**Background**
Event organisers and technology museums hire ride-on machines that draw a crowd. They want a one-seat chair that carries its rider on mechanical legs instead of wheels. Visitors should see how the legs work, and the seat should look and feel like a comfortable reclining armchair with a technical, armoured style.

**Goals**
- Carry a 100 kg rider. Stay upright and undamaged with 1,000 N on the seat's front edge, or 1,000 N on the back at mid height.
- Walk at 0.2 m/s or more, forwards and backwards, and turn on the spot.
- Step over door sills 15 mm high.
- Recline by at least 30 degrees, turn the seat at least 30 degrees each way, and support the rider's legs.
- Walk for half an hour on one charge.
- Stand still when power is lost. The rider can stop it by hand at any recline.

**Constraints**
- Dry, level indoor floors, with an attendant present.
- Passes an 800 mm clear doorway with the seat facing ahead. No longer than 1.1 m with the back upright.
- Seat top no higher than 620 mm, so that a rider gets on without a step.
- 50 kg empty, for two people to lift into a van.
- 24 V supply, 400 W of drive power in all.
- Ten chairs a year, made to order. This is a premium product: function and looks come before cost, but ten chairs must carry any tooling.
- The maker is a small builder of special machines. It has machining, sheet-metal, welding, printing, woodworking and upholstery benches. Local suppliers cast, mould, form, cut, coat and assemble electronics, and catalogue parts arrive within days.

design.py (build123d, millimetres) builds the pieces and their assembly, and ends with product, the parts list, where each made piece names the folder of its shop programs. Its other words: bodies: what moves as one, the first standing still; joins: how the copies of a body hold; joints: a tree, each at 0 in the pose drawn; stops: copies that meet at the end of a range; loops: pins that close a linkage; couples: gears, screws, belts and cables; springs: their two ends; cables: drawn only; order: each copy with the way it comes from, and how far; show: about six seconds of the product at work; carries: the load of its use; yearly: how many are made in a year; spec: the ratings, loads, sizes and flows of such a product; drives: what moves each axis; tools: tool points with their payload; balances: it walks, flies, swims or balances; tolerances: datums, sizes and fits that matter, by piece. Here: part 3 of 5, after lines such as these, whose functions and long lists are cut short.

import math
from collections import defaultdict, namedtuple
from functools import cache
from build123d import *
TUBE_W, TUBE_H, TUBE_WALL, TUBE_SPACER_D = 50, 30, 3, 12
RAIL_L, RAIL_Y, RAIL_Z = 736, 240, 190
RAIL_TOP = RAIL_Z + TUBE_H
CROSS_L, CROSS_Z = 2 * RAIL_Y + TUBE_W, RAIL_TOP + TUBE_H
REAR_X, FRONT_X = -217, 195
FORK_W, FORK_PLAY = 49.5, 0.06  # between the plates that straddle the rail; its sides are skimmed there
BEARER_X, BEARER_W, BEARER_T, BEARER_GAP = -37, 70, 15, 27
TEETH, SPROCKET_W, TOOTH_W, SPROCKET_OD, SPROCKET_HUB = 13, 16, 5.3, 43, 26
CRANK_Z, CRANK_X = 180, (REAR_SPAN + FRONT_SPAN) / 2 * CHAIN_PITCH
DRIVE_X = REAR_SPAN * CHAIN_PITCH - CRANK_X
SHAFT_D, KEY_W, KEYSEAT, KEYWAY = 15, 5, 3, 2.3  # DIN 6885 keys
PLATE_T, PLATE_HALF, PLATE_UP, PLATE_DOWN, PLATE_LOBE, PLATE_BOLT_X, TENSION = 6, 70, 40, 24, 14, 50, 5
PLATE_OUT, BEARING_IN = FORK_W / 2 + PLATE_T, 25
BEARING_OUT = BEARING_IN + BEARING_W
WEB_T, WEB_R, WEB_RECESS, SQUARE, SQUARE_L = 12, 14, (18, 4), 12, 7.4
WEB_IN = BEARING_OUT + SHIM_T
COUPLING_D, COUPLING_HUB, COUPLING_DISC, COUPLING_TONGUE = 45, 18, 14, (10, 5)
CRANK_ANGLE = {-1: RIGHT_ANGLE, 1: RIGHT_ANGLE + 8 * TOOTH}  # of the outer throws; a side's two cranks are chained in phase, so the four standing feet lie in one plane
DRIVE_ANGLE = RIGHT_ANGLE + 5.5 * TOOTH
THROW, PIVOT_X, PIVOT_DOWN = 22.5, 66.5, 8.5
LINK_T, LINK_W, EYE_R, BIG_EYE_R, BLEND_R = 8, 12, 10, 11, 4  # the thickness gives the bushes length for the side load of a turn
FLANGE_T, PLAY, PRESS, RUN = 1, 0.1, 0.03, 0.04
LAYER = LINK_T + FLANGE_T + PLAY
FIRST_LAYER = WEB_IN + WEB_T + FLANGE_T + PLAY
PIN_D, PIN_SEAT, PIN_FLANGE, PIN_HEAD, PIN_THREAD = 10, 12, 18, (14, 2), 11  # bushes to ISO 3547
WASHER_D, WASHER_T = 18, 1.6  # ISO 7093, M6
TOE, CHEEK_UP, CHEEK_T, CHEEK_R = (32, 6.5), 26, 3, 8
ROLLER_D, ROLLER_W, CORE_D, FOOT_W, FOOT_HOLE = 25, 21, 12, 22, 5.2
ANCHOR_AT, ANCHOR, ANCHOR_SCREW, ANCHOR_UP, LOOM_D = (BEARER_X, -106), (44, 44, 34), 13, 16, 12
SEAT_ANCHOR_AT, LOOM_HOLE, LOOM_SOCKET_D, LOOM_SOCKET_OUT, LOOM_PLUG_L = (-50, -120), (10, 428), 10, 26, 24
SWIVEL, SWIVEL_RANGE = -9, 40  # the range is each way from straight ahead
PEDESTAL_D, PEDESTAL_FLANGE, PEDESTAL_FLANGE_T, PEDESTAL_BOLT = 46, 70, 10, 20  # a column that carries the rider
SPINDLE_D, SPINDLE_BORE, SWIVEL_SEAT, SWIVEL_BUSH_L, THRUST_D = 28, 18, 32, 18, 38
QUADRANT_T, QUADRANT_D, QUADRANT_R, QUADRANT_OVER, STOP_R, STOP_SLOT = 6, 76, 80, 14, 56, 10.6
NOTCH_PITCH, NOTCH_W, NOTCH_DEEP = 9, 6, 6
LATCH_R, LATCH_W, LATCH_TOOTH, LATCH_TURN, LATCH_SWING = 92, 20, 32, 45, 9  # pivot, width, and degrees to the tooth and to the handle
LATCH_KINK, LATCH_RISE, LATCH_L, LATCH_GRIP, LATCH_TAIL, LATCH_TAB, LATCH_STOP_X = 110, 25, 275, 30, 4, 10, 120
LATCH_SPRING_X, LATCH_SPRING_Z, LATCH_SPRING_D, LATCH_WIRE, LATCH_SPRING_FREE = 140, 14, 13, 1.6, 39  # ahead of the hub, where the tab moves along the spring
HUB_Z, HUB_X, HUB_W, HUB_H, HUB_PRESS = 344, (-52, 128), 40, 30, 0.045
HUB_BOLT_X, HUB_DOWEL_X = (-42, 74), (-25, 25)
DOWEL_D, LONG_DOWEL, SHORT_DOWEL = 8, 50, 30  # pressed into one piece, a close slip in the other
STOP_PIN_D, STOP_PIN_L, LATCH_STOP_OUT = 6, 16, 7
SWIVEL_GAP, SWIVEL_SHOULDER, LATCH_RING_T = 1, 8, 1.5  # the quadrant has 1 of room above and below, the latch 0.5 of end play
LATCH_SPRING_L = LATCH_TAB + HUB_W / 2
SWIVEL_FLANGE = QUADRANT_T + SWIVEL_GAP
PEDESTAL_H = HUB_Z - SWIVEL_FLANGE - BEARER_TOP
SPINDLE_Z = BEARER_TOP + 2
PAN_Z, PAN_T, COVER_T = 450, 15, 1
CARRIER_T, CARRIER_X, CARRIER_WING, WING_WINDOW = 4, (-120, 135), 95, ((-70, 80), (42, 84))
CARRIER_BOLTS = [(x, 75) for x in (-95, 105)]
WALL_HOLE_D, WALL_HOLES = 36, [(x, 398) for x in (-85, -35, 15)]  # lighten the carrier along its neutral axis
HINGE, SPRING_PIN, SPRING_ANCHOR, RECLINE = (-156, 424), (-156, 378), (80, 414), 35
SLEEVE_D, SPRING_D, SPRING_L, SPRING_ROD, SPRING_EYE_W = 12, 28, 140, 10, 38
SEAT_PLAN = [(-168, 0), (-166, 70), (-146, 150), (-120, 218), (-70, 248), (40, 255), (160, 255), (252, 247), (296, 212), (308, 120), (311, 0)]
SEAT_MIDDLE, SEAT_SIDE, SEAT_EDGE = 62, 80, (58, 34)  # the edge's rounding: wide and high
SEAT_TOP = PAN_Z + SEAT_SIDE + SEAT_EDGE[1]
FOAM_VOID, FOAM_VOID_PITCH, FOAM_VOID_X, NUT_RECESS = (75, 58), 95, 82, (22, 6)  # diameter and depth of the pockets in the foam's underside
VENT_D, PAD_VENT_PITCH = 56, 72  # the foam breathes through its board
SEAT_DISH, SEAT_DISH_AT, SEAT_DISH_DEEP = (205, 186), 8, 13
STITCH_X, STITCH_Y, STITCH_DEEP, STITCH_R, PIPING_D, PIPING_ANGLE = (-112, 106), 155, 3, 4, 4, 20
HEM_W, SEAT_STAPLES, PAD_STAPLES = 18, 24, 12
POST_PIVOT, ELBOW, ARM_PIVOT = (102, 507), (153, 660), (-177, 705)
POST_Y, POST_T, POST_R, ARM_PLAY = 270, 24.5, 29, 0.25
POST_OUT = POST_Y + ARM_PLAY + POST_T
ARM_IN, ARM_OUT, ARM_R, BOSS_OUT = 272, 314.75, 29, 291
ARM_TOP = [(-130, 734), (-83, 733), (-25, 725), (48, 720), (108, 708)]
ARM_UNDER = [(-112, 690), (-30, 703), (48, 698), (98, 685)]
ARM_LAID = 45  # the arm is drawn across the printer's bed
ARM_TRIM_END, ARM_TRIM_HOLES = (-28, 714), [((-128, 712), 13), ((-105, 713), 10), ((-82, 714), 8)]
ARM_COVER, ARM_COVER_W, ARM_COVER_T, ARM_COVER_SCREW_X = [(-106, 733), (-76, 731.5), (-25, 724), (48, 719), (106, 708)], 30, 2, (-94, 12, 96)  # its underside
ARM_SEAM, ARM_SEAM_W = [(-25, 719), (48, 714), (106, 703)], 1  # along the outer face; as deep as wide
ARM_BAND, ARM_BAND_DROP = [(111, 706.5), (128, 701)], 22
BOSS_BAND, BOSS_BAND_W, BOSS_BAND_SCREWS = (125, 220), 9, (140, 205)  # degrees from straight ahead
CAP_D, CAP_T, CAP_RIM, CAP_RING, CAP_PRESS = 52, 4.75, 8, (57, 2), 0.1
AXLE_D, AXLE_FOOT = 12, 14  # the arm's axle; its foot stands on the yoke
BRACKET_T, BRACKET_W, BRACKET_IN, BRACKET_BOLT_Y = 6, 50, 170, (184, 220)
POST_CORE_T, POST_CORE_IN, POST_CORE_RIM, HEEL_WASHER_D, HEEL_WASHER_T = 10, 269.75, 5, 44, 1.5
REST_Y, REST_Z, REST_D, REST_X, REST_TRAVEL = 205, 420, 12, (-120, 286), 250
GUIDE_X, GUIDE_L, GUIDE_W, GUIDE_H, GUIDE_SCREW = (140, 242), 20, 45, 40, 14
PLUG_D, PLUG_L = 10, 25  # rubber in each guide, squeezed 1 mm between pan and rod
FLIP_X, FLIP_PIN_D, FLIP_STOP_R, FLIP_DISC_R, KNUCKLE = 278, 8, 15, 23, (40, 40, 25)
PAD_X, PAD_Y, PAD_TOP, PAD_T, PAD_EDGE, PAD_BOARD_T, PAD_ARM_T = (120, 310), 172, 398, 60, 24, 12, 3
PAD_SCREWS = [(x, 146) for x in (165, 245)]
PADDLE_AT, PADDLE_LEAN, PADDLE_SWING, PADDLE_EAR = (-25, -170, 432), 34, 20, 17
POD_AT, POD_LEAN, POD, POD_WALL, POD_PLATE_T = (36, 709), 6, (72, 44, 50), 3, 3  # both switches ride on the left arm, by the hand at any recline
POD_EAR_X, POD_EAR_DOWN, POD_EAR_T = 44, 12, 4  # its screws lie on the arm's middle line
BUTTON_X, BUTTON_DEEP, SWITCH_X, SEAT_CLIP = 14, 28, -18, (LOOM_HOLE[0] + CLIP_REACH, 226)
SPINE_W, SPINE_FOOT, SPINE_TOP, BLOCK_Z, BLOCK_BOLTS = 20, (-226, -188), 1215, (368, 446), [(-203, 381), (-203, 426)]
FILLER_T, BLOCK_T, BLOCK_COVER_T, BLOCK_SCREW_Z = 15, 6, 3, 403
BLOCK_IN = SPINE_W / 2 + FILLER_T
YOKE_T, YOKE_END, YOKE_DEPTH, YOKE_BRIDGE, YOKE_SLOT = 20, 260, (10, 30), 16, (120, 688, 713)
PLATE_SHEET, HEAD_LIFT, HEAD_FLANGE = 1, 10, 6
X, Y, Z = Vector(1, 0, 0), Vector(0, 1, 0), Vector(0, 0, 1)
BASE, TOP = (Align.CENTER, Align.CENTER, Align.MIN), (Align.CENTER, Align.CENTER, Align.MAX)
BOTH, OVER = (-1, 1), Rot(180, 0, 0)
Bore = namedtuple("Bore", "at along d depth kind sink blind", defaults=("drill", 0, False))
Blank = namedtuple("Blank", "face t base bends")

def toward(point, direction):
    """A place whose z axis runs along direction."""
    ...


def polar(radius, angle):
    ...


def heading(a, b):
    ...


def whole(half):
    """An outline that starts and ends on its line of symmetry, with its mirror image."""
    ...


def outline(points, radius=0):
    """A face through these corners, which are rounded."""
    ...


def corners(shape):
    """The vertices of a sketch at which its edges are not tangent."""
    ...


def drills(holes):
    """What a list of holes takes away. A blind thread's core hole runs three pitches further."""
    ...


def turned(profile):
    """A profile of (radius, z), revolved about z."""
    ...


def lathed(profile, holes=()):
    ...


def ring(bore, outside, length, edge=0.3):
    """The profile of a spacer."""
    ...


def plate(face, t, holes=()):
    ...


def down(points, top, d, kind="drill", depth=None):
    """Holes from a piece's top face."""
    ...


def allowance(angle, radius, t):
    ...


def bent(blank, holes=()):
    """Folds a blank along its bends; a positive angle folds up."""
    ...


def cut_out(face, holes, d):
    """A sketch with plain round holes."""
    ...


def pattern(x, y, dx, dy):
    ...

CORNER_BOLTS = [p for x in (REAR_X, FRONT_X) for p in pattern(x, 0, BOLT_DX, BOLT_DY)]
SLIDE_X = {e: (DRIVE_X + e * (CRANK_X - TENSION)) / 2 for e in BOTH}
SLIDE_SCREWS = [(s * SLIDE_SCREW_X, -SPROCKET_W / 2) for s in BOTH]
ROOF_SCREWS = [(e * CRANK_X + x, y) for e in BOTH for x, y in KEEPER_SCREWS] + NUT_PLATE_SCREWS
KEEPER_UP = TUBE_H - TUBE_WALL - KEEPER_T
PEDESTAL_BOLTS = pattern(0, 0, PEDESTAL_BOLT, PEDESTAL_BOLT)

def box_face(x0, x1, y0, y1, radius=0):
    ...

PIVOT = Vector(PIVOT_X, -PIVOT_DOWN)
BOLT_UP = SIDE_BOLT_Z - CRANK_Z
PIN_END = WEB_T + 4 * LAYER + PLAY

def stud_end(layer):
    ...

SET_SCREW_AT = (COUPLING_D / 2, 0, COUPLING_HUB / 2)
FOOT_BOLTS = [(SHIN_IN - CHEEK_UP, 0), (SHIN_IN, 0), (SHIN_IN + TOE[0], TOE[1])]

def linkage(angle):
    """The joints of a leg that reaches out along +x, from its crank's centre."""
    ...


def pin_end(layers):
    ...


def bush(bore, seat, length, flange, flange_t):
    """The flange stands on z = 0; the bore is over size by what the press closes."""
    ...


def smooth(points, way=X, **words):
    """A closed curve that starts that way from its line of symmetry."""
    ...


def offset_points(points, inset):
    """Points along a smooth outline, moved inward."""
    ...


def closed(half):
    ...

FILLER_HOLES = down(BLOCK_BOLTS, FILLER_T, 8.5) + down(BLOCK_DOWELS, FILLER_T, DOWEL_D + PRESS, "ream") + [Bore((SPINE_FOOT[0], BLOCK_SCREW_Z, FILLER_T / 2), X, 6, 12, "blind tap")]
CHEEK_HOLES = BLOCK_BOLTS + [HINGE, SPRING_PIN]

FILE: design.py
def filler_face():
    return outline([(x, z) for x, z in zip(SPINE_FOOT + SPINE_FOOT[::-1], sorted(BLOCK_Z * 2))])


def make_block_filler():
    return plate(filler_face(), FILLER_T, FILLER_HOLES)


def make_block_cheek():
    with BuildSketch() as sketch:
        add(outline([(SPINE_FOOT[0], BLOCK_Z[0]), (HINGE[0] + 13, BLOCK_Z[0] - 3), (HINGE[0] + 13, HINGE[1] + 14), (SPINE_FOOT[0], BLOCK_Z[1])]))
        fillet(sketch.vertices().group_by(Axis.X)[-1], 10)
    return plate(cut_out(sketch.sketch, CHEEK_HOLES, 8.3), BLOCK_T)


def make_block_cover():
    with BuildSketch() as sketch:
        with Locations((0, sum(BLOCK_Z) / 2)):
            RectangleRounded(2 * (BLOCK_IN + BLOCK_T), BLOCK_Z[1] - BLOCK_Z[0], 3)
        with Locations((0, BLOCK_Z[0] + 12)):
            SlotOverall(40, 5, mode=Mode.SUBTRACT)
    return plate(cut_out(sketch.sketch, [(s * (SPINE_W + FILLER_T) / 2, BLOCK_SCREW_Z) for s in BOTH], 6.6), BLOCK_COVER_T)


# ================================================================ swivel and seat carrier
PEDESTAL = ring(SWIVEL_SEAT, PEDESTAL_FLANGE, PEDESTAL_H, 0.5)
WAIST = (PEDESTAL_D, PEDESTAL_FLANGE_T, PEDESTAL_H - PEDESTAL_FLANGE_T)
PEDESTAL_HOLES = [Bore((x, y, z), Z * s, 6, PEDESTAL_FLANGE_T, "tap") for z, s in ((0, 1), (PEDESTAL_H, -1)) for x, y in PEDESTAL_BOLTS]
THRUST_BUSH = bush(SPINDLE_D, SWIVEL_SEAT, SWIVEL_BUSH_L, THRUST_D, SWIVEL_FLANGE)
SWIVEL_BUSH = ring(SPINDLE_D + PRESS, SWIVEL_SEAT + PRESS, SWIVEL_BUSH_L)
SPINDLE_L = HUB_Z + HUB_H - SPINDLE_Z
SPINDLE = [(SPINDLE_BORE / 2, 0), (SPINDLE_D / 2 - 1, 0), ((SPINDLE_D - RUN) / 2, 1), ((SPINDLE_D - RUN) / 2, SPINDLE_L - HUB_H), ((SPINDLE_D + HUB_PRESS) / 2, SPINDLE_L - HUB_H),
           ((SPINDLE_D + HUB_PRESS) / 2, SPINDLE_L - 1), (SPINDLE_D / 2 - 1, SPINDLE_L), (SPINDLE_BORE / 2, SPINDLE_L)]
LATCH_STOP = Vector(LATCH_R, 0) + Vector(LATCH_STOP_X - LATCH_R, -LATCH_TAIL - STOP_PIN_D / 2).rotate(Axis.Z, -LATCH_SWING)
HUB_HOLES = (down([(0, 0)], HUB_H, SPINDLE_D, "ream") + [Bore((x, -HUB_W / 2, HUB_H / 2), Y, 8.5, HUB_W) for x in HUB_BOLT_X]
             + [Bore((x, -HUB_W / 2, HUB_H / 2), Y, DOWEL_D - PRESS, HUB_W, "ream") for x in HUB_DOWEL_X] + [Bore((x, 0, 0), Z, 8, 16, "blind tap") for x in (STOP_R, LATCH_R)]
             + [Bore(LATCH_STOP, Z, STOP_PIN_D - PRESS, STOP_PIN_L - LATCH_STOP_OUT + 0.5, "ream", blind=True)])
QUADRANT_HOLES = [Bore((x, y, QUADRANT_T), -Z, 6.6, QUADRANT_T, "drill", 13.5) for x, y in PEDESTAL_BOLTS]


def make_pedestal():
    d, low, high = WAIST
    with BuildPart() as part:
        add(lathed(PEDESTAL, PEDESTAL_HOLES))
        with BuildSketch(Plane.XY.offset(low)):
            Circle(PEDESTAL_FLANGE)
            Circle(d / 2, mode=Mode.SUBTRACT)
        extrude(amount=high - low, mode=Mode.SUBTRACT)
    return part.part


def make_thrust_bush():
    return lathed(THRUST_BUSH)


def make_swivel_bush():
    return lathed(SWIVEL_BUSH)


def make_spindle():
    return lathed(SPINDLE)


def round_spindle(radius, start, end):
    return Edge.make_three_point_arc(*[polar(radius, angle) for angle in (start, (start + end) / 2, end)])


def make_quadrant():
    """The latch drops into its notches. A headed pin in the slot stops the swivel and keeps the seat on."""
    rim, count = round_spindle(QUADRANT_R, -SWIVEL_RANGE - QUADRANT_OVER, SWIVEL_RANGE + LATCH_TOOTH + QUADRANT_OVER), SWIVEL_RANGE // NOTCH_PITCH
    end = SWIVEL_RANGE - math.degrees((STOP_SLOT - PIN_D) / 2 / STOP_R)
    with BuildSketch() as sketch:
        with BuildLine():
            add(rim)
            Polyline(rim @ 0, (0, 0), rim @ 1)
        make_face()
        Circle(QUADRANT_D / 2)
        fillet(corners(sketch.sketch), 4)
        with PolarLocations(QUADRANT_R, 2 * count + 1, LATCH_TOOTH - count * NOTCH_PITCH, (2 * count + 1) * NOTCH_PITCH):
            Rectangle(2 * NOTCH_DEEP, NOTCH_W, mode=Mode.SUBTRACT)
        SlotArc(round_spindle(STOP_R, -end, end), STOP_SLOT, mode=Mode.SUBTRACT)
        Circle(THRUST_D / 2 + 0.3, mode=Mode.SUBTRACT)
    return plate(sketch.sketch, QUADRANT_T, QUADRANT_HOLES)


LATCH_HOLES = down([(LATCH_R, 0)], QUADRANT_T, PIN_D, "ream") + [Bore((LATCH_SPRING_X, LATCH_TAB + QUADRANT_T, LATCH_SPRING_Z + SWIVEL_SHOULDER), -Y, 5, QUADRANT_T, "tap")]


def latch_blank():
    """Runs round the quadrant and rises to the seat's left edge. The pivot lies on the tooth's tangent, so the load does not throw it out."""
    t, turn = QUADRANT_T, polar(LATCH_R, LATCH_TURN)
    fold, wide, heel = LATCH_TAB - t, allowance(90, t, t), LATCH_TAB - 4 * t
    x0, x1, tip = LATCH_SPRING_X - 8, LATCH_SPRING_X + 8, QUADRANT_R - NOTCH_DEEP
    tooth = [(tip, NOTCH_W / 2 - 0.8), (QUADRANT_R - 2, NOTCH_W / 2 - 0.12), (LATCH_R, NOTCH_W / 2 - 0.12)]
    with BuildSketch() as sketch:
        SlotArc(round_spindle(LATCH_R, 0, LATCH_TURN), LATCH_W)
        add(Rot(0, 0, LATCH_TOOTH) * outline(tooth + [(u, -v) for u, v in tooth[::-1]]))
        add(box_face(turn.X - 8, turn.X + 8, turn.Y, LATCH_L))
        with Locations((turn.X, LATCH_L)):
            Circle(LATCH_GRIP / 2)
        add(outline([(LATCH_R, -LATCH_TAIL), (LATCH_STOP_X + 3, -LATCH_TAIL), (x0 - 3, heel), (x1, heel), (x1, fold - 1), (x0 - 3, fold - 1), (LATCH_STOP_X, 12), (LATCH_R, 12)]))
        add(box_face(x0, x1, -LATCH_TAIL, fold + wide + 20, 3))
    bends = [((x1 + 1, fold + wide / 2), (x0 - 1, fold + wide / 2), 90, t), ((turn.X + 9, LATCH_KINK), (turn.X - 9, LATCH_KINK), LATCH_RISE, t)]
    return Blank(sketch.sketch, t, (LATCH_R, 20), bends)


def make_latch_lever():
    return bent(latch_blank(), LATCH_HOLES)


def make_latch_spring():
    return lathed(ring(LATCH_SPRING_D - 2 * LATCH_WIRE, LATCH_SPRING_D, LATCH_SPRING_L, 0))


def make_hub():
    return plate(box_face(*HUB_X, -HUB_W / 2, HUB_W / 2), HUB_H, HUB_HOLES)


HUB_BOLTS, HUB_DOWELS = ([(BEARER_X + x, HUB_Z + HUB_H / 2) for x in row] for row in (HUB_BOLT_X, HUB_DOWEL_X))
SPRING_SEAT = (BEARER_X + LATCH_SPRING_X, HUB_Z + LATCH_SPRING_Z)

def carrier_holes(side):
    holes = down([HINGE], CARRIER_T, SLEEVE_D, "ream") + down(HUB_BOLTS + [SPRING_ANCHOR], CARRIER_T, 8.3) + down(HUB_DOWELS, CARRIER_T, DOWEL_D + PRESS, "ream")
    return holes + down([SPRING_SEAT] * (side < 0), CARRIER_T, 5, "tap")


def carrier_blank(side):
    """One wall of the carrier, in x and z, with the wing that the pan is bolted to. Its nose stops the back upright, its heel reclined; the right wall's toe seats the latch spring."""
    t, (x0, x1), hinge = CARRIER_T, CARRIER_X, Vector(HINGE)
    radius = 1.5 * t
    fold, wide = PAN_Z - t - radius, allowance(90, radius, t)
    wing = lambda y: fold + wide + y - HUB_W / 2 - t - radius
    heel = [hinge + polar(HINGE[1] - SPRING_PIN[1] + s * 11, RECLINE - 90) + polar(SLEEVE_D / 2, RECLINE) for s in BOTH]
    toe = [(HUB_BOLTS[1][0] + 10, HUB_Z)] if side > 0 else [(SPRING_SEAT[0] + 9, HUB_Z), (SPRING_SEAT[0] + 9, SPRING_SEAT[1] + 9), (SPRING_ANCHOR[0] - 10, HUB_Z + HUB_H)]
    with BuildSketch() as sketch:
        add(outline([(BEARER_X + HUB_X[0], HUB_Z), *toe, (SPRING_ANCHOR[0] + 10, SPRING_ANCHOR[1] - 14), (x1, PAN_Z - 20), (x1, wing(CARRIER_WING)), (x0, wing(CARRIER_WING)),
                     (x0, HINGE[1] + 14), (SPINE_FOOT[1], HINGE[1] + 14), (SPINE_FOOT[1], HINGE[1] + 4), hinge + (-10, -14), *heel], 3))
        add(box_face(*WING_WINDOW[0], *map(wing, WING_WINDOW[1]), 10), mode=Mode.SUBTRACT)
        with Locations(*WALL_HOLES):
            Circle(WALL_HOLE_D / 2, mode=Mode.SUBTRACT)
    face = cut_out(cut_out(sketch.sketch, [(x, wing(y)) for x, y in CARRIER_BOLTS], 6.6), [LOOM_HOLE], 10)
    return Blank(face, t, (BEARER_X, HINGE[1]), [((x1 + 1, fold + wide / 2), (x0 - 1, fold + wide / 2), -90 * side, radius)])


def make_carrier(side):
    return bent(carrier_blank(side), carrier_holes(side))


HINGE_SLEEVE, ANCHOR_SLEEVE = ring(8.2, SLEEVE_D - RUN, 2 * BLOCK_IN), ring(8.2, SLEEVE_D - RUN, HUB_W)


def make_hinge_sleeve():
    return lathed(HINGE_SLEEVE)


def make_anchor_sleeve():
    return lathed(ANCHOR_SLEEVE)


SPRING_SPAN = math.dist(SPRING_PIN, SPRING_ANCHOR)


def make_gas_spring():
    """The cylinder, from its eye along +x."""
    with BuildPart() as part:
        Cylinder(9, HUB_W - 0.4)
        add(toward((0, 0, 0), X) * turned(((0, 4), (7, 4), (7, 12), (SPRING_D / 2, 16), (SPRING_D / 2, SPRING_L - 2), (SPRING_D / 2 - 2, SPRING_L), (SPRING_ROD / 2, SPRING_L), (SPRING_ROD / 2, SPRING_L - 10),
                                           (SPRING_D / 2 - 2, SPRING_L - 10), (SPRING_D / 2 - 2, 30), (0, 30))))
        Cylinder(SLEEVE_D / 2, HUB_W, mode=Mode.SUBTRACT)
    return part.part


def make_gas_spring_rod():
    r, piston = SPRING_ROD / 2 - 0.02, SPRING_D / 2 - 2.03
    with BuildPart() as part:
        add(toward((0, 0, 0), X) * turned(((0, SPRING_L - 24), (piston, SPRING_L - 24), (piston, SPRING_L - 12), (r, SPRING_L - 12), (r, SPRING_SPAN - 30), (7.5, SPRING_SPAN - 30), (7.5, SPRING_SPAN - 3), (0, SPRING_SPAN - 3))))
        with Locations((SPRING_SPAN, 0, 0)):
            Cylinder(9, SPRING_EYE_W)
            Cylinder(SLEEVE_D / 2, SPRING_EYE_W, mode=Mode.SUBTRACT)
    return part.part


def paddle_stem(swing, length):
    return [polar(5, swing), polar(5, swing + 180), polar(5, swing + 180) + polar(length, swing - 90), polar(5, swing) + polar(length, swing - 90)]


def make_paddle_base():
    """The release lever's housing, in x and z about its pivot."""
    top = PAN_Z - PADDLE_AT[2]
    with BuildPart() as part:
        extrude(box_face(-15, 20, -14, top), 11, both=True)
        extrude(box_face(-15, 20, top - 5, top), PADDLE_EAR + 6, both=True)
        with BuildSketch():
            Circle(8.2)
            add([outline(paddle_stem(PADDLE_LEAN + swing, 40)) for swing in (0, PADDLE_SWING / 2, PADDLE_SWING)])
        extrude(amount=4.2, both=True, mode=Mode.SUBTRACT)
        Cylinder(2.55, 30, mode=Mode.SUBTRACT)
        with Locations(*[toward((0, top, s * PADDLE_EAR), Y) for s in BOTH]):
            Cylinder(2.3, 12, mode=Mode.SUBTRACT)
    return part.part


def make_paddle():
    with BuildPart() as part:
        with BuildSketch():
            Circle(8)
            add(outline(paddle_stem(PADDLE_LEAN, 45)))
            add(Rot(0, 0, PADDLE_LEAN) * outline([(-16, -34), (16, -34), (24, -112), (-24, -100)], 10))
        extrude(amount=4, both=True)
        Cylinder(2.5, 22)
    return part.part


POD_SCREWS = pattern(0, 0, POD[0] / 2 - 5, POD[1] / 2 - 5)
POD_EAR_HOLES = [Bore((s * POD_EAR_X, POD_EAR_T - POD[1] / 2, POD[2] - POD_EAR_DOWN), -Y, 4.6, POD_EAR_T) for s in BOTH]
POD_ARM_SCREWS = [tuple(Vector(POD_AT) + polar(s * POD_EAR_X, -POD_LEAN))[:2] for s in BOTH]


def make_switch_pod():
    length, width, height = POD
    with BuildPart() as part:
        with BuildSketch():
            RectangleRounded(length, width, 5)
        extrude(amount=height)
        chamfer(part.edges().group_by(Axis.Z)[-1], 1.5)
        with BuildSketch(Plane.XZ.offset(width / 2)):
            add(box_face(-POD_EAR_X - 7, POD_EAR_X + 7, height - 2 * POD_EAR_DOWN, height, 1.5))
        extrude(amount=-POD_EAR_T)
        with BuildSketch():
            Rectangle(length - 2 * POD_WALL, width - 2 * POD_WALL)
            with Locations(*POD_SCREWS):
                Circle(4.5, mode=Mode.SUBTRACT)
        extrude(amount=height - POD_WALL, mode=Mode.SUBTRACT)
        with Locations((SWITCH_X, 0, height)):
            Box(12.9, 19.2, 2 * POD_WALL, mode=Mode.SUBTRACT)
        add(drills(down([(BUTTON_X, 0)], height, 16.3) + [Bore((*p, 0), Z, 2.7, 18) for p in POD_SCREWS] + POD_EAR_HOLES), mode=Mode.SUBTRACT)
    return part.part


def make_pod_plate():
    face = box_face(-POD[0] / 2, POD[0] / 2, -POD[1] / 2, POD[1] / 2, 5)
    return plate(cut_out(cut_out(face, POD_SCREWS, 3.9), [(BUTTON_X, 0)], 10), POD_PLATE_T)


def make_stop_button():
    """A latching mushroom button for a 16 mm panel hole."""
    return lathed([(0, -BUTTON_DEEP), (7, -BUTTON_DEEP), (7, -12), (8, -12), (8, 0), (11, 0), (11, 10), (16, 10), (16, 16), (11, 21), (0, 22)])


def make_stop_button_nut():
    with BuildPart() as part:
        with BuildSketch():
            RegularPolygon(9.5, 6, major_radius=False)
            Circle(8, mode=Mode.SUBTRACT)
        extrude(amount=4)
    return part.part


# ================================================================ seat
def seat_plan(inset, shrink=0, z=0):
    """The seat from above, drawn in toward its middle by shrink and then by inset all round."""
    share = 1 - shrink / SEAT_PLAN[5][1]
    half = [(y * share, SEAT_MIDDLE + (x - SEAT_MIDDLE) * share) for x, y in SEAT_PLAN]
    spots = [Vector(p.Y, -p.X, z) for p in offset_points(closed(half), inset)]
    return Wire([smooth(spots, -Y * (spots[1] - spots[0]).length, parameters=list(range(65)))])


def seat_edge(angle, inset):
    """A line round the seat, so far up its rounded edge."""
    (wide, high), spot = SEAT_EDGE, polar(1, angle)
    out, up = Vector(spot.X / wide, spot.Y / high).normalized() * inset, SEAT_SIDE + high * spot.Y
    return seat_plan(out.X, wide * (1 - spot.X), PAN_Z + up - out.Y)


def dish_depth(share):
    return SEAT_DISH_DEEP * (1 - max(share, 0.5) ** 4) / (1 - 0.5**4)


def stitch_lines():
    """The axes of the creases where the middle panel is sewn in; each rises out of the cushion at both ends."""
    x0, x1 = STITCH_X
    lines = [[(x, s * STITCH_Y) for x in (x0 - 30, x0, x0 + 30, (x0 + x1) / 2, x1 - 30, x1, x1 + 30)] for s in BOTH] + [[(x1, k * (STITCH_Y - 12) / 4) for k in range(-4, 5)]]
    level = lambda line, spot: 1 if spot in (line[0], line[-1]) else -dish_depth(abs(spot[1]) / SEAT_DISH[1]) - STITCH_DEEP
    return [Edge.make_spline([Vector(*spot, SEAT_TOP + STITCH_R + level(line, spot)) for spot in line]) for line in lines]


@cache
def seat_blank(inset):
    top = SEAT_TOP - inset
    rings = [seat_plan(inset, 0, PAN_Z + z) for z in (*range(0, SEAT_SIDE, 10), SEAT_SIDE - 6, SEAT_SIDE - 3)] + [seat_edge(angle, inset) for angle in (0, 5, 11, 19, 30, 43, 55, 66, 76, 86)]
    with BuildPart() as part:
        add(Solid.make_loft(rings))
        for share in (0.5, 0.68, 0.82, 0.93, 1.02, 1.1):
            with BuildSketch(Plane.XY.offset(top - dish_depth(share))):
                with Locations((SEAT_DISH_AT, 0)):
                    RectangleRounded(2 * SEAT_DISH[0] * share, 2 * SEAT_DISH[1] * share, 80 * share)
        loft(mode=Mode.SUBTRACT)
    return part.part


@cache
def seat_form(inset):
    """The cushion's outside, or with inset the foam under the cover."""
    with BuildPart() as part:
        add(seat_blank(inset))
        for line in stitch_lines():
            with BuildSketch(Plane(line @ 0, x_dir=(line % 0).cross(Z).cross(line % 0), z_dir=line % 0)):
                Circle(STITCH_R + inset)
            sweep(path=line, mode=Mode.SUBTRACT)
    return part.part


def make_seat_cover():
    with BuildPart() as part:
        add(seat_form(0))
        add(seat_form(COVER_T), mode=Mode.SUBTRACT)
    return part.part


def make_seat_piping():
    """In the seam between the cover's top and its side panel."""
    seam = seat_edge(PIPING_ANGLE, 0.2 - PIPING_D / 2)
    with BuildPart() as part:
        with BuildSketch(Plane(seam @ 0, z_dir=seam % 0)):
            Circle(PIPING_D / 2)
        sweep(path=seam.edge().trim(0, 0.999))
    return part.part


def make_seat_hem():
    """Sewn to the cover's edge, and stapled in a rebate under the pan"""
    return plate(Face(seat_plan(COVER_T), [seat_plan(HEM_W)]), COVER_T)


def staple_places(line, count):
    return [Plane(origin=line @ s, x_dir=line % s, z_dir=-Z).location for s in [(k + 0.5) / count for k in range(count)]]


GUIDE_SCREWS = [(x, s * REST_Y + e * GUIDE_SCREW) for x in GUIDE_X for s in BOTH for e in BOTH]
TEE_NUTS = [(x, s * y) for s in BOTH for x, y in CARRIER_BOLTS + [(POST_PIVOT[0], y) for y in BRACKET_BOLT_Y]] + GUIDE_SCREWS
FOUR = (-1.5, -0.5, 0.5, 1.5)
VOID_ROWS = [[(FOAM_VOID_X + i * FOAM_VOID_PITCH, j * FOAM_VOID_PITCH) for j in FOUR] for i in FOUR]
FOAM_POCKETS = [Bore((x, y, PAN_Z + PAN_T), Z, *sizes, "flat") for spots, sizes in ((TEE_NUTS, NUT_RECESS), (sum(VOID_ROWS, []), FOAM_VOID)) for x, y in spots]


def make_seat_foam():
    with BuildPart() as part:
        add(seat_form(COVER_T))
        split(bisect_by=Plane.XY.offset(PAN_Z + PAN_T))
        add(drills(FOAM_POCKETS), mode=Mode.SUBTRACT)
    return part.part


PADDLE_SCREWS = [(PADDLE_AT[0], PADDLE_AT[1] + s * PADDLE_EAR) for s in BOTH]
PAN_SCREWS = PADDLE_SCREWS + [SEAT_CLIP]
SEAT_ANCHOR_SCREWS = [(SEAT_ANCHOR_AT[0], SEAT_ANCHOR_AT[1] + s * ANCHOR_SCREW) for s in BOTH]
PAN_HOLES = down(TEE_NUTS, PAN_T, 7.5) + down(PAN_SCREWS + SEAT_ANCHOR_SCREWS, PAN_T, 3) + down(sum(VOID_ROWS[1::2], []), PAN_T, VENT_D)


def pan_face():
    return Face(seat_plan(COVER_T + 0.5))


def rebated(face, land, t, holes):
    """A board whose edge is set back underneath, for a hem."""
    with BuildPart() as part:
        extrude(land, COVER_T, dir=Z)
        extrude(Pos(0, 0, COVER_T) * face, t - COVER_T, dir=Z)
        add(drills(holes), mode=Mode.SUBTRACT)
    return part.part


def make_seat_pan():
    return rebated(pan_face(), Face(seat_plan(HEM_W + 0.5)), PAN_T, PAN_HOLES)


# ================================================================ arms
BRACKET_R, BRACKET_Y = 1.5 * BRACKET_T, POST_CORE_IN - HEEL_WASHER_T - ARM_PLAY
BRACKET_FOLD = BRACKET_Y - BRACKET_T - BRACKET_R
BRACKET_HOLES = [Bore((0, BRACKET_Y, POST_PIVOT[1] - PAN_Z + BRACKET_T), -Y, PIN_D, BRACKET_T, "ream")]


def bracket_blank():
    wide, half = allowance(90, BRACKET_R, BRACKET_T), BRACKET_W / 2
    end = BRACKET_FOLD + wide + POST_PIVOT[1] - PAN_Z - BRACKET_R + HEEL_WASHER_D / 2
    face = cut_out(box_face(-half, half, BRACKET_IN, end, 8), [(0, y) for y in BRACKET_BOLT_Y], 6.6)
    return Blank(face, BRACKET_T, (0, BRACKET_IN + 5), [((half + 1, BRACKET_FOLD + wide / 2), (-half - 1, BRACKET_FOLD + wide / 2), 90, BRACKET_R)])


def make_post_bracket():
    return bent(bracket_blank(), BRACKET_HOLES)


POST_TRIM, POST_TRIM_SCREWS = [(106, 490), (118, 488), (140, 522), (159, 578), (146, 581), (124, 530)], [(114, 496), (135, 530), (150, 570)]
HEEL_SHOULDER, ELBOW_SHOULDER = 8, 40  # both pins tighten on the post's core; the heel has 0.5 of end play
POST_CORE_OUT = POST_CORE_IN + POST_CORE_T
POST_CORE_HOLES = down([POST_PIVOT, ELBOW], POST_CORE_T, 8, "tap")


def post_face(inset=0):
    low, high = Vector(POST_PIVOT), Vector(ELBOW)
    with BuildSketch() as profile:
        with BuildLine():
            heel = CenterArc(low, POST_R, 142, 182)
            front = TangentArc(heel @ 1, high + polar(POST_R - 8, -30), tangent=heel % 1)
            rear = TangentArc(heel @ 0, high + polar(POST_R - 12, 180), tangent=-(heel % 0))
            Line(front @ 1, rear @ 1)
        make_face()
        with Locations(Pos(high) * Rot(0, 0, -90)):
            Circle(POST_R)
        fillet(corners(profile.sketch_local), 8)
        if inset:
            offset(amount=-inset)
    return profile.sketch


def make_post(side):
    """Drawn in x and z of the seat, its outer face on the plane."""
    with BuildPart() as part:
        extrude(post_face(), POST_T, dir=Z)
        fillet(part.edges().group_by(Axis.Z)[0] + part.edges().group_by(Axis.Z)[-1], 4)
        with BuildSketch(Plane.XY.offset(POST_OUT - POST_CORE_OUT)):
            add(post_face(POST_CORE_RIM))
        extrude(amount=POST_CORE_T, dir=Z, mode=Mode.SUBTRACT)
        add(drills(down([ELBOW], POST_T, PIN_D + 0.2) + [Bore((*p, 0), Z, 2.7, 11) for p in POST_TRIM_SCREWS]), mode=Mode.SUBTRACT)
    return part.part if side > 0 else mirror(part.part, Plane.XZ)


def make_post_core():
    """Let into the post's inner face; it takes the arm's side load from pin to pin"""
    return plate(post_face(POST_CORE_RIM + 0.2), POST_CORE_T, POST_CORE_HOLES)


def make_heel_washer():
    return lathed(ring(PIN_D + 0.3, HEEL_WASHER_D, HEEL_WASHER_T, 0))


def make_post_trim():
    return plate(cut_out(outline(POST_TRIM, 2), POST_TRIM_SCREWS, 3.9), PLATE_SHEET)


ARM_TRIM_SCREWS = [tuple(Vector(ARM_PIVOT) + polar(19, angle))[:2] for angle in range(30, 360, 60)] + [(-52, 714)]


def on_facet(line, x):
    """The point of a line of facets (x, z) at x, and the way that it runs there."""
    a, b = next((Vector(a), Vector(b)) for a, b in zip(line, line[1:]) if x <= b[0])
    return a + (b - a) * ((x - a.X) / (b.X - a.X)), (b - a).normalized()


def seat_for(line):
    """All that lies above a line of facets, with a little room at its ends."""
    ends = [on_facet(line, line[k][0]) for k in (0, -1)]
    (a, u), (b, v) = [(p + along * (0.3 * s), along) for (p, along), s in zip(ends, BOTH)]
    return outline([a, *line[1:-1], b, b + Z.cross(v) * 30, a + Z.cross(u) * 30])


def make_arm(side):
    """Drawn in x and z of the seat, its outer face on the plane."""
    rear, front, wide, laid = Vector(ARM_PIVOT), Vector(ELBOW), ARM_OUT - ARM_IN, Rot(0, 0, ARM_LAID)
    with BuildPart() as part:
        with BuildSketch(laid) as profile:
            with BuildLine():
                top = Spline(rear + polar(ARM_R - 0.5, 80), *ARM_TOP, front + polar(POST_R - 0.5, 48))
                under = Spline(rear + polar(ARM_R - 0.5, -72), *ARM_UNDER, front + polar(POST_R - 0.5, 165))
                Line(top @ 0, under @ 0)
                Line(top @ 1, under @ 1)
            make_face()
            with Locations(rear):
                Circle(ARM_R)
            with Locations(front):
                Circle(POST_R)
            fillet(corners(profile.sketch_local), 8)
        extrude(amount=wide, dir=Z)
        chamfer(part.edges().group_by(Axis.Z)[0], 2.5)
        fillet(part.edges().group_by(Axis.Z)[-1], 5)
        for place, radius, level in ((rear, ARM_R + 2, ARM_OUT - BOSS_OUT - ARM_PLAY), (front, POST_R + 8, ARM_OUT - POST_Y - POST_T - 2 * ARM_PLAY)):
            with Locations(laid * Pos(place + Z * level)):
                Cylinder(radius, wide, align=BASE, mode=Mode.SUBTRACT)
        for line, width in ((ARM_COVER, ARM_COVER_W + 0.6), (ARM_BAND, wide)):
            extrude(laid * Pos(0, 0, wide / 2) * seat_for(line), width / 2, both=True, mode=Mode.SUBTRACT)
        extrude(laid * outline(ARM_SEAM + [(x, z + ARM_SEAM_W) for x, z in ARM_SEAM[::-1]]), ARM_SEAM_W, dir=Z, mode=Mode.SUBTRACT)
        holes = down([rear], wide, AXLE_D + 0.3) + down([front], wide, PIN_D + 0.3) + [Bore((*p, 0), Z, 2.7, 11) for p in ARM_TRIM_SCREWS]
        holes += [Bore((*p, 0), Z, 3.2, 16) for p in POD_ARM_SCREWS if side > 0]
        holes += [Bore(p + Z * wide / 2, along.cross(Z), 2.7, 10) for p, along in (on_facet(ARM_COVER, x) for x in ARM_COVER_SCREW_X)]
        add([laid * hole for hole in drills(holes)], mode=Mode.SUBTRACT)
    return part.part if side > 0 else mirror(part.part, Plane.XZ)


def arm_cover_blank():
    t, half, points = ARM_COVER_T, ARM_COVER_W / 2, [Vector(p) for p in ARM_COVER]
    starts, bends = [0], []
    for a, b, c in zip(points, points[1:], points[2:]):
        angle = heading(b, c) - heading(a, b)
        setback, wide = (t + t * (angle > 0)) * math.tan(math.radians(abs(angle) / 2)), allowance(angle, t, t)
        u = starts[-1] + (b - a).length - setback + wide / 2
        bends.append(((u, -half - 1), (u, half + 1), angle, t))
        starts.append(u + wide / 2 - setback)
    flat = lambda x: max(start + (on_facet(ARM_COVER, x)[0] - p).length for start, p in zip(starts, points) if p.X < x)
    face = outline([(v, u) for u, v in whole([(0, 0), (half - 8, 0), (half, 12), (half, flat(points[-1].X)), (0, flat(points[-1].X))])], 3)
    return Blank(cut_out(face, [(flat(x), 0) for x in ARM_COVER_SCREW_X], 3.9), t, (4, 0), bends)


def make_arm_cover():
    return bent(arm_cover_blank())


def arm_band_blank():
    """Over the arm's top and down its outer face, where x is 0."""
    t, half = PLATE_SHEET, math.dist(*ARM_BAND) / 2
    wide = allowance(90, t, t)
    return Blank(box_face(ARM_IN + 4 - ARM_OUT, wide - 2 * t + ARM_BAND_DROP, -half, half, 1), t, (-10, 0), [((wide / 2 - t, -half - 1), (wide / 2 - t, half + 1), -90, t)])


def make_arm_band():
    return bent(arm_band_blank())


BOSS_NECK, BOSS_BAND_Z = ARM_R - 2, 15.5
BOSS_HOLES = [Bore(polar(BOSS_NECK, angle - sum(BOSS_BAND) / 2) + Z * BOSS_BAND_Z, -polar(1, angle - sum(BOSS_BAND) / 2), 2.7, 11, blind=True) for angle in BOSS_BAND_SCREWS]
BOSS_BAND_HOLES = [Bore(out * (BOSS_NECK + PLATE_SHEET) - Z * BOSS_NECK, -out, 3.9, 2 * PLATE_SHEET) for out in (Z.rotate(Axis.Y, angle - BOSS_BAND[0]) for angle in BOSS_BAND_SCREWS)]


def boss_band_blank():
    """Rolled to the boss's neck."""
    angle, half = BOSS_BAND[1] - BOSS_BAND[0], BOSS_BAND_W / 2
    length = allowance(angle, BOSS_NECK, PLATE_SHEET)
    return Blank(box_face(-3, length + 3, -half, half, 2), PLATE_SHEET, (-1.5, 0), [((length / 2, -half - 1), (length / 2, half + 1), -angle, BOSS_NECK)])


def make_boss_band():
    return bent(boss_band_blank(), BOSS_BAND_HOLES)


def make_cap_ring():
    return lathed(ring(CAP_D - CAP_PRESS, *CAP_RING, 0))


def make_arm_trim():
    rear = Vector(ARM_PIVOT)
    with BuildSketch() as sketch:
        add(outline([rear + polar(ARM_R - 4, 88), (-100, 729), (ARM_TRIM_END[0], ARM_TRIM_END[1] + 3), (ARM_TRIM_END[0], ARM_TRIM_END[1] - 6), (-112, 695), rear + polar(ARM_R - 4, -72)]))
        with Locations(rear):
            Circle(ARM_R - 4)
            Circle(9, mode=Mode.SUBTRACT)
        for place, d in ARM_TRIM_HOLES:
            with Locations(place):
                Circle(d / 2, mode=Mode.SUBTRACT)
    return plate(cut_out(sketch.sketch, ARM_TRIM_SCREWS, 3.9), PLATE_SHEET)


ARM_CAP = [(5.15, 0), (CAP_D / 2, 0), (CAP_D / 2, CAP_RIM - 2), (CAP_D / 2 - 2, CAP_RIM), (8.5, CAP_RIM), (8.5, CAP_T), (5.15, CAP_T)]
ARM_BOSS = [((AXLE_D - PRESS) / 2, 0), (ARM_R - 1, 0), (ARM_R, 1), (ARM_R, 8), (BOSS_NECK, 10), (BOSS_NECK, BOSS_OUT - POST_Y), ((AXLE_D - PRESS) / 2, BOSS_OUT - POST_Y)]
AXLE_L = ARM_OUT + ARM_PLAY - YOKE_END
ARM_AXLE = [(4.1, 0), (AXLE_FOOT / 2, 0), (AXLE_FOOT / 2, POST_Y - YOKE_END), (AXLE_D / 2, POST_Y - YOKE_END), (AXLE_D / 2, AXLE_L - 0.3), (AXLE_D / 2 - 0.3, AXLE_L), (4.1, AXLE_L)]


def make_arm_cap():
    return lathed(ARM_CAP)


def make_arm_boss():
    return lathed(ARM_BOSS, BOSS_HOLES)


def make_arm_axle():
    return lathed(ARM_AXLE)


# ================================================================ leg rest
REST_L = REST_X[1] - REST_X[0]
REST_ROD = [(0, 0), (REST_D / 2 - 1.2, 0), (REST_D / 2, 2.5), (REST_D / 2, REST_L - 0.5), (REST_D / 2 - 0.5, REST_L), (0, REST_L)]
REST_ROD_HOLES = [Bore((0, 0, z), Z * s, 6, 12, "blind tap") for z, s in ((0, 1), (REST_L, -1))]
REST_STOP = ring(6.4, 20, 6, 0.8)
GUIDE_HOLES = [Bore((-GUIDE_L / 2, 0, GUIDE_H - PAN_Z + REST_Z), X, REST_D + 0.2, GUIDE_L)] + down([(0, s * GUIDE_SCREW) for s in BOTH], GUIDE_H, 6.6) + down([(0, 0)], GUIDE_H, PLUG_D + 0.3, depth=PAN_Z - REST_Z - 3)
KNUCKLE_X = GUIDE_X[1] + GUIDE_L / 2
KNUCKLE_IN = PAD_Y + 3
# A knuckle's frame: x forward from the flip axis, y outward from its inner face, z up from the rod
KNUCKLE_HOLES = [Bore((KNUCKLE_X - FLIP_X, REST_Y - KNUCKLE_IN, 0), X, REST_D + 0.05, REST_X[1] - KNUCKLE_X - 0.3, blind=True), Bore((KNUCKLE_X - FLIP_X, REST_Y - KNUCKLE_IN, 0), X, 6.6, KNUCKLE[0]),
                 Bore((0, 0, 0), Y, 6, 15, "blind tap"), Bore((-FLIP_STOP_R, 0, 0), Y, STOP_PIN_D - PRESS, STOP_PIN_L - 3.5, "ream", blind=True)]


def make_rest_rod():
    return lathed(REST_ROD, REST_ROD_HOLES)


def make_rest_stop():
    return lathed(REST_STOP)


def make_rest_guide():
    return plate(box_face(-GUIDE_L / 2, GUIDE_L / 2, -GUIDE_W / 2, GUIDE_W / 2), GUIDE_H, GUIDE_HOLES)


def make_knuckle():
    length, width, height = KNUCKLE
    with BuildPart() as part:
        with Locations((KNUCKLE_X - FLIP_X, 0, 0)):
            Box(length, width, height, align=(Align.MIN, Align.MIN, Align.CENTER))
        add(drills(KNUCKLE_HOLES), mode=Mode.SUBTRACT)
    return part.part


PAD_ARM_HOLES = down([(FLIP_X, REST_Z)], PAD_ARM_T, FLIP_PIN_D, "ream")


def pad_arm_blank(side):
    """A pin in the arc holds the pad, stowed and turned over."""
    t, pivot = PAD_ARM_T, Vector(FLIP_X, REST_Z)
    fold, wide = PAD_TOP + 2 * t, allowance(90, t, t)
    foot = lambda y: fold - wide - (KNUCKLE_IN - 0.5 - 2 * t - y)
    x0, x1 = PAD_SCREWS[0][0] - 10, PAD_SCREWS[1][0] + 10
    with BuildSketch() as sketch:
        add(outline([(x0, foot(PAD_SCREWS[0][1] - 10)), (x1, foot(PAD_SCREWS[0][1] - 10)), (x1, fold + 4), (FLIP_X, fold + 4), (FLIP_X, REST_Z + 17), (x0, fold + 16)], 2))
        with Locations(pivot):
            Circle(FLIP_DISC_R)
        SlotArc(Edge.make_three_point_arc(*[pivot + polar(FLIP_STOP_R, a) for a in (180, 270, 0)]), STOP_PIN_D + 0.1, mode=Mode.SUBTRACT)
    face = cut_out(sketch.sketch, [(x, foot(y)) for x, y in PAD_SCREWS], 4.6)
    return Blank(face, t, (x1, REST_Z), [((x0 - 1, fold - wide / 2), (x1 + 1, fold - wide / 2), 90 * side, t)])


def make_pad_arm(side):
    return bent(pad_arm_blank(side), PAD_ARM_HOLES)


def pad_plan(inset):
    return box_face(PAD_X[0] + inset, PAD_X[1] - inset, inset - PAD_Y, PAD_Y - inset, 36 - inset)


@cache
def pad_form(inset):
    """Upholstered side up, from the board's back."""
    with BuildPart() as part:
        extrude(pad_plan(inset), PAD_T - inset, dir=Z)
        fillet(part.edges().group_by(Axis.Z)[-1], PAD_EDGE - inset)
    return part.part


def make_pad_cover():
    with BuildPart() as part:
        add(pad_form(0))
        add(pad_form(COVER_T), mode=Mode.SUBTRACT)
    return part.part


def make_pad_foam():
    with BuildPart() as part:
        add(pad_form(COVER_T))
        with Locations((0, 0, PAD_BOARD_T)):
            Box(800, 800, 40, align=TOP, mode=Mode.SUBTRACT)
    return part.part


PAD_HOLES = down([(x, s * y) for x, y in PAD_SCREWS for s in BOTH], PAD_BOARD_T, 3) + down([(sum(PAD_X) / 2, k * PAD_VENT_PITCH) for k in FOUR], PAD_BOARD_T, VENT_D)


def make_pad_board():
    return rebated(pad_plan(COVER_T + 0.5), pad_plan(HEM_W + 0.5), PAD_BOARD_T, PAD_HOLES)


def make_pad_hem():
    return plate(pad_plan(COVER_T) - pad_plan(HEM_W), COVER_T)


# ================================================================ where each copy stands, and the order of assembly
PLACES, BODIES, STANDARD = defaultdict(list), defaultdict(list, frame=[]), {}
JOINS, JOINTS, STOPS, LOOPS, COUPLES, DRIVES, SPRINGS, ORDER = [], [], [], [], [], [], [], []
SIDE, END = {-1: "right", 1: "left"}, {-1: "rear", 1: "front"}
SEAT = Pos(BEARER_X, 0, 0) * Rot(0, 0, SWIVEL) * Pos(-BEARER_X, 0, 0)
KINDS = {"Cap screw": "ISO4762", "Button screw": "ISO7380", "Countersunk screw": "ISO10642", "Tapping screw": "TAPPING",
         "Lock nut": "ISO10511", "Nut": "ISO4032"}


def put(piece, place, body="frame"):
    PLACES[piece].append(place)
    BODIES[body].append(name := f"{piece}-{len(PLACES[piece])}")
    return name


def vec(v):
    return [round(c, 4) + 0.0 for c in v]


def way(place, v=Z):
    """A direction of that place, in the product."""
    return (place * Pos(v)).position - place.position


def step(steps, names, direction=Z, travel=60, **more):
    steps.append({"put": [names] if isinstance(names, str) else list(names), "from": vec(direction), "travel": travel, **more})


def group(steps, name, inner, direction, travel):
    steps.append({"group": name, "steps": inner})
    step(steps, "@" + name, direction, travel)


def fit(steps, piece, places, body="frame", travel=40):
    """Puts copies that each come along their own z axis, those of one direction in one step."""
    names, by_way = [], defaultdict(list)
    for place in places:
        names.append(put(piece, place, body))
        by_way[tuple(vec(way(place)))].append(names[-1])
    for direction, copies in by_way.items():
        step(steps, copies, direction, travel)
    return names


def standard(kind, d, length=None):
    size = f"{d:g}" + (f"x{length:g}" if length else "")
    size = size if kind == "Tapping screw" else "M" + size
    STANDARD[name := f"{kind} {size}"] = f"{KINDS[kind]} {size}"
    return name


def screws(steps, kind, d, length, places, body="frame"):
    """Each screw, pin or stud that has no lock nut is set with thread locker, which is no join here"""
    return fit(steps, standard(kind, d, length), places, body, length + 4)


def nuts(steps, kind, d, places, body="frame", travel=20):
    return fit(steps, standard(kind, d), places, body, travel)


def bolts(steps, kind, d, length, places, grip, body="frame"):
    """Screws, each with a lock nut at the far side of the grip."""
    heads = screws(steps, kind, d, length, places, body)
    nuts(steps, "Lock nut", d, [p * Pos(0, 0, -grip) * OVER for p in places], body, length - grip + 2)
    return heads


def plug_in(steps, piece, places, socket):
    JOINS.extend([plug, socket, "press"] for plug in fit(steps, piece, places, travel=12))


def hinge(name, on, moves, place, axis, **more):
    JOINTS.append({"name": name, "type": "hinge", "on": on, "moves": moves, "at": vec(place.position), "axis": vec(axis), **more})


def loop(a, b, place, axis):
    LOOPS.append({"between": [a, b], "at": vec(place.position), "axis": vec(axis)})


def upright(x, y, z, out=-1):
    """A place for plates that stand along the chair: y is up, and z points along out x the product's y."""
    return Plane(origin=(x, y, z), x_dir=X * -out, z_dir=Y * out).location


def lay_frame():
    for side in BOTH:
        rail, steps = Pos(0, side * RAIL_Y, RAIL_Z), []
        step(steps, put("Rail", rail))
        step(steps, put("Nut plate", rail * Pos(0, 0, KEEPER_UP)), -X, 390)
        for end in BOTH:
            slide = rail * Pos(SLIDE_X[end], 0, 0) * Rot(0, 0, 90 - 90 * end)
            step(steps, put("Chain guide", slide * Pos(0, 0, TUBE_WALL)), X * end, 345)
            screws(steps, "Button screw", 4, 12, [slide * Pos(p) * OVER for p in SLIDE_SCREWS])
            step(steps, put("Chain keeper", rail * Pos(end * CRANK_X, 0, KEEPER_UP)), X * end, 110)
        screws(steps, "Button screw", 4, 12, [rail * Pos(x, y, TUBE_H) for x, y in ROOF_SCREWS])
        ORDER.extend(steps)
    step(ORDER, [put("Riser", Pos(x, s * RAIL_Y, RAIL_TOP)) for x in (REAR_X, FRONT_X) for s in BOTH])
    step(ORDER, [put(f"{name} cross tube", Pos(x, 0, CROSS_Z) * Rot(0, 0, 90)) for name, x in (("Rear", REAR_X), ("Front", FRONT_X))])
    bolts(ORDER, "Cap screw", 5, 100, [Pos(x, s * RAIL_Y + y, RAIL_Z) * OVER for s in BOTH for x, y in CORNER_BOLTS], 3 * TUBE_H)


def under_cross_tube(spots, kind, travel):
    """A spacer and a nut, up each bolt that hangs through a cross tube."""
    step(ORDER, [put("Tube spacer", Pos(x, y, CROSS_Z)) for x, y in spots], -Z, travel + TUBE_H)
    nuts(ORDER, kind, 6, [Pos(x, y, CROSS_Z) * OVER for x, y in spots], travel=travel)


def carry_shaft(steps, piece, half, shaft, body):
    """Presses a bearing into a plate as far as its snap ring, and the two onto the shaft."""
    inner, out, seat = [], way(half), half * Pos(0, 0, BEARING_IN)
    step(inner, holder := put(piece, half * Pos(0, 0, FORK_W / 2)), out)
    rings = [put("Bearing outer ring", seat), put("Bearing inner ring", seat, body)]
    step(inner, rings, out, 10)
    group(steps, holder + " with bearing", inner, out, 60)
    JOINS.extend([[holder, rings[0], "press"], [rings[1], shaft, "press"]])


def end_screws(steps, places, body):
    fit(steps, "Washer M6", places, body)
    fit(steps, standard("Button screw", 6, 10), [p * Pos(0, 0, WASHER_T) for p in places], body, 50)


def key_in(steps, piece, shaft, place, z, body):
    step(steps, key := put(piece, place * Pos(SHAFT_D / 2 - KEYSEAT, 0, z) * Rot(0, 90, 0), body), way(place, X), 8)
    JOINS.append([key, shaft, "press"])

def lay_leg(name, half, angle, end, crank):
    """One leg on the bench. half: the crank's centre, z outward; end: which way the leg reaches in it."""
    layer, steps = (1 - end) // 2, []
    frame = half if end > 0 else half * Rot(0, 180, 0)
    pin, top, corner, knee, outer_knee, foot = linkage(angle if end > 0 else 180 - angle)
    level = lambda k: FIRST_LAYER + (layer + k) * LAYER
    spot = lambda p, u: half * Pos(end * p.X, p.Y, u)
    lying = lambda a, b, u, t: frame * Pos(a.X, a.Y, u if end > 0 else -u - t) * Rot(0, 0, heading(a, b))
    out, body = way(half), lambda link: f"{name} {link.lower()}"

    def link(piece, a, b, k, bushes, pins=()):
        """Bushes and pins are pressed in from the rail's side."""
        inner = []
        step(inner, copy := put(piece, lying(a, b, level(k), LINK_T), body(piece)), out)
        kinds = [("Pivot bush" if p in (pin, PIVOT) else "Pin bush", p) for p in bushes] + [("Knee pin" if p == knee else "Leg pin", p) for p in pins]
        pressed = [put(kind, spot(p, level(k)) * (OVER if p in bushes else Location()), body(piece)) for kind, p in kinds]
        step(inner, pressed, -out, 40)
        JOINS.extend([each, copy, "press"] for each in pressed)
        return copy, inner

    copy, inner = link("Foot triangle", knee, foot, 1, [knee, outer_knee])
    steps += inner
    shin, middle, on_foot = lying(knee, foot, 0, 0), level(1) + LINK_T / 2, body("Foot triangle")
    holes = [(frame.inverse() * shin * Pos(p)).position for p in FOOT_BOLTS]
    for s, u in ((1, middle + LINK_T / 2), (-1, middle - FOOT_W / 2)):
        step(steps, [put("Foot spacer", spot(p, u), on_foot) for p in holes[:2]], out * s, 10)
    step(steps, put("Foot cheek", lying(knee, foot, middle - FOOT_W / 2 - CHEEK_T, CHEEK_T), on_foot), -out, 10)
    inner = []
    core, roller = (fit(inner, piece, [spot(holes[2], middle - wide / 2)], on_foot)[0] for piece, wide in (("Roller core", FOOT_W), ("Roller", ROLLER_W)))
    JOINS.append([roller, core, "press"])
    group(steps, roller + " on its core", inner, out, 25)
    step(steps, put("Foot cheek", lying(knee, foot, middle + FOOT_W / 2, CHEEK_T), on_foot), out, 10)
    bolts(steps, "Cap screw", 5, 35, [spot(p, middle - FOOT_W / 2 - CHEEK_T) * OVER for p in holes], FOOT_W + 2 * CHEEK_T, on_foot)
    for piece, a, b, k, bushes, pins, s in (("Inner rocker", PIVOT, knee, 0, [PIVOT], [knee], -1), ("Outer rocker", corner, outer_knee, 0, [], [corner, outer_knee], -1),
                                            ("Upper triangle", PIVOT, top, 1, [PIVOT, top, corner], [], 1), ("Upper coupler", pin, top, 0, [pin], [top], -1), ("Lower coupler", pin, knee, 2, [pin, knee], [], 1)):
        copy, inner = link(piece, a, b, k, bushes, pins)
        group(steps, copy + " bushed", inner, out * s, 35)
    ends = [(spot(p, level(0) + pin_end(k)), body(on)) for p, k, on in ((top, 1, "Upper coupler"), (corner, 1, "Outer rocker"), (outer_knee, 1, "Outer rocker"), (knee, 2, "Inner rocker"))]
    step(steps, [put("Washer M6", place, on) for place, on in ends], out, 14)
    step(steps, [put(standard("Lock nut", 6), place * Pos(0, 0, WASHER_T), on) for place, on in ends], out, 12)
    for link_name, on, p in (("Upper triangle", "frame", PIVOT), ("Inner rocker", "frame", PIVOT), ("Upper coupler", crank, pin), ("Lower coupler", crank, pin),
                             ("Outer rocker", body("Upper triangle"), corner), ("Foot triangle", body("Inner rocker"), knee)):
        hinge(body(link_name), on, body(link_name), spot(p, level(1)), Y)
    for a, b, p in (("Upper coupler", "Upper triangle", top), ("Lower coupler", "Inner rocker", knee), ("Outer rocker", "Foot triangle", outer_knee)):
        loop(body(a), body(b), spot(p, level(1)), Y)
    return steps


def lay_cluster(side, end):
    """A crankshaft between its side plates, with a web at each end for a pair of legs."""
    crank, angle, steps = f"{SIDE[side]} {END[end]} crank", CRANK_ANGLE[side], []
    centre = upright(end * CRANK_X, side * RAIL_Y, CRANK_Z)
    hinge(crank, "frame", crank, centre, Y)
    shaft_place = centre * Rot(0, 0, angle) * (OVER if end > 0 else Location())  # the front chains run on the left of their rails
    step(steps, shaft := put("Crankshaft", shaft_place, crank))
    key_in(steps, "Crank key", shaft, shaft_place, SPROCKET_W / 2, crank)
    step(steps, sprocket := put("Sprocket", shaft_place * Pos(0, 0, SPROCKET_W / 2), crank), way(shaft_place), 45)
    step(steps, put("Short spacer", shaft_place * Pos(0, 0, SPROCKET_W), crank), way(shaft_place), 30)
    step(steps, put("Long spacer", shaft_place * OVER, crank), -way(shaft_place), 45)
    halves = {out: (upright(end * CRANK_X, side * RAIL_Y, CRANK_Z, out), (angle + 180 * (out != side)) * -out + 180 * (out > 0)) for out in BOTH}
    for out, (half, throw) in halves.items():
        carry_shaft(steps, "Side plate", half, shaft, crank)
    step(steps, put("Standoff", centre * Pos(end * PIVOT_X, -PIVOT_DOWN, -FORK_W / 2)), X * end, 40)
    for out, (half, throw) in halves.items():
        outward, web = way(half), half * Rot(0, 0, throw) * Pos(0, 0, WEB_IN)
        step(steps, [put(piece, half * Pos(e * PIVOT_X, -PIVOT_DOWN, PLATE_OUT)) for piece, e in (("Short stud", 1), ("Long stud", -1))], outward, 20)
        nuts(steps, "Nut", 10, [half * Pos(end * out * PIVOT_X, -PIVOT_DOWN, FORK_W / 2) * OVER], travel=11)
        step(steps, put("Shim", half * Pos(0, 0, BEARING_OUT), crank), outward, 10)
        inner = []
        step(inner, arm := put("Crank web", web, crank), outward)
        step(inner, pin := put("Crank pin", web * Pos(THROW, 0, 0), crank), outward, 15)
        JOINS.append([pin, arm, "press"])
        group(steps, arm + " with pin", inner, outward, 10)
        fit(steps, "Web screw", [web * Pos(0, 0, WEB_T - WEB_RECESS[1])], crank, 25)
    group(ORDER, crank + " cluster", steps, -Z, 90)
    bolts(ORDER, "Button screw", 6, 70, [halves[-side][0] * Pos(s * PLATE_BOLT_X, BOLT_UP, PLATE_OUT) for s in BOTH], 2 * PLATE_OUT)
    return crank, sprocket, halves


def lay_pair(name, crank, half, throw):
    pair = []
    for end, travel in ((1, 10), (-1, 160)):
        leg = f"{name} {END[round(way(half, X * end).X)]} leg"
        group(pair, leg, lay_leg(leg, half, throw, end, crank), way(half, X * end), travel)
    group(ORDER, name + " pair", pair, way(half), 50)
    for body, places in ((crank, [half * Pos(polar(THROW, throw) + Z * (WEB_IN + PIN_END))]),
                         ("frame", [half * Pos(e * PIVOT_X, -PIVOT_DOWN, PLATE_OUT + stud_end(k)) for e, k in ((1, 0), (-1, 1))])):
        end_screws(ORDER, places, body)


def on_drive_shaft(side, y):
    return upright(DRIVE_X, side * y, CRANK_Z) * Rot(0, 0, DRIVE_ANGLE) * (OVER if side > 0 else Location())


def lay_hub(steps, middle, body):
    """Half of the coupling, with a set screw on its key."""
    hub = middle * Pos(0, 0, COUPLING_DISC / 2)
    step(steps, put("Coupling hub", hub, body), -way(hub), 25)
    fit(steps, "Set screw", [hub * toward((SHAFT_D / 2 - KEYSEAT + KEY_W + 12, 0, SET_SCREW_AT[2]), X)], body, 15)
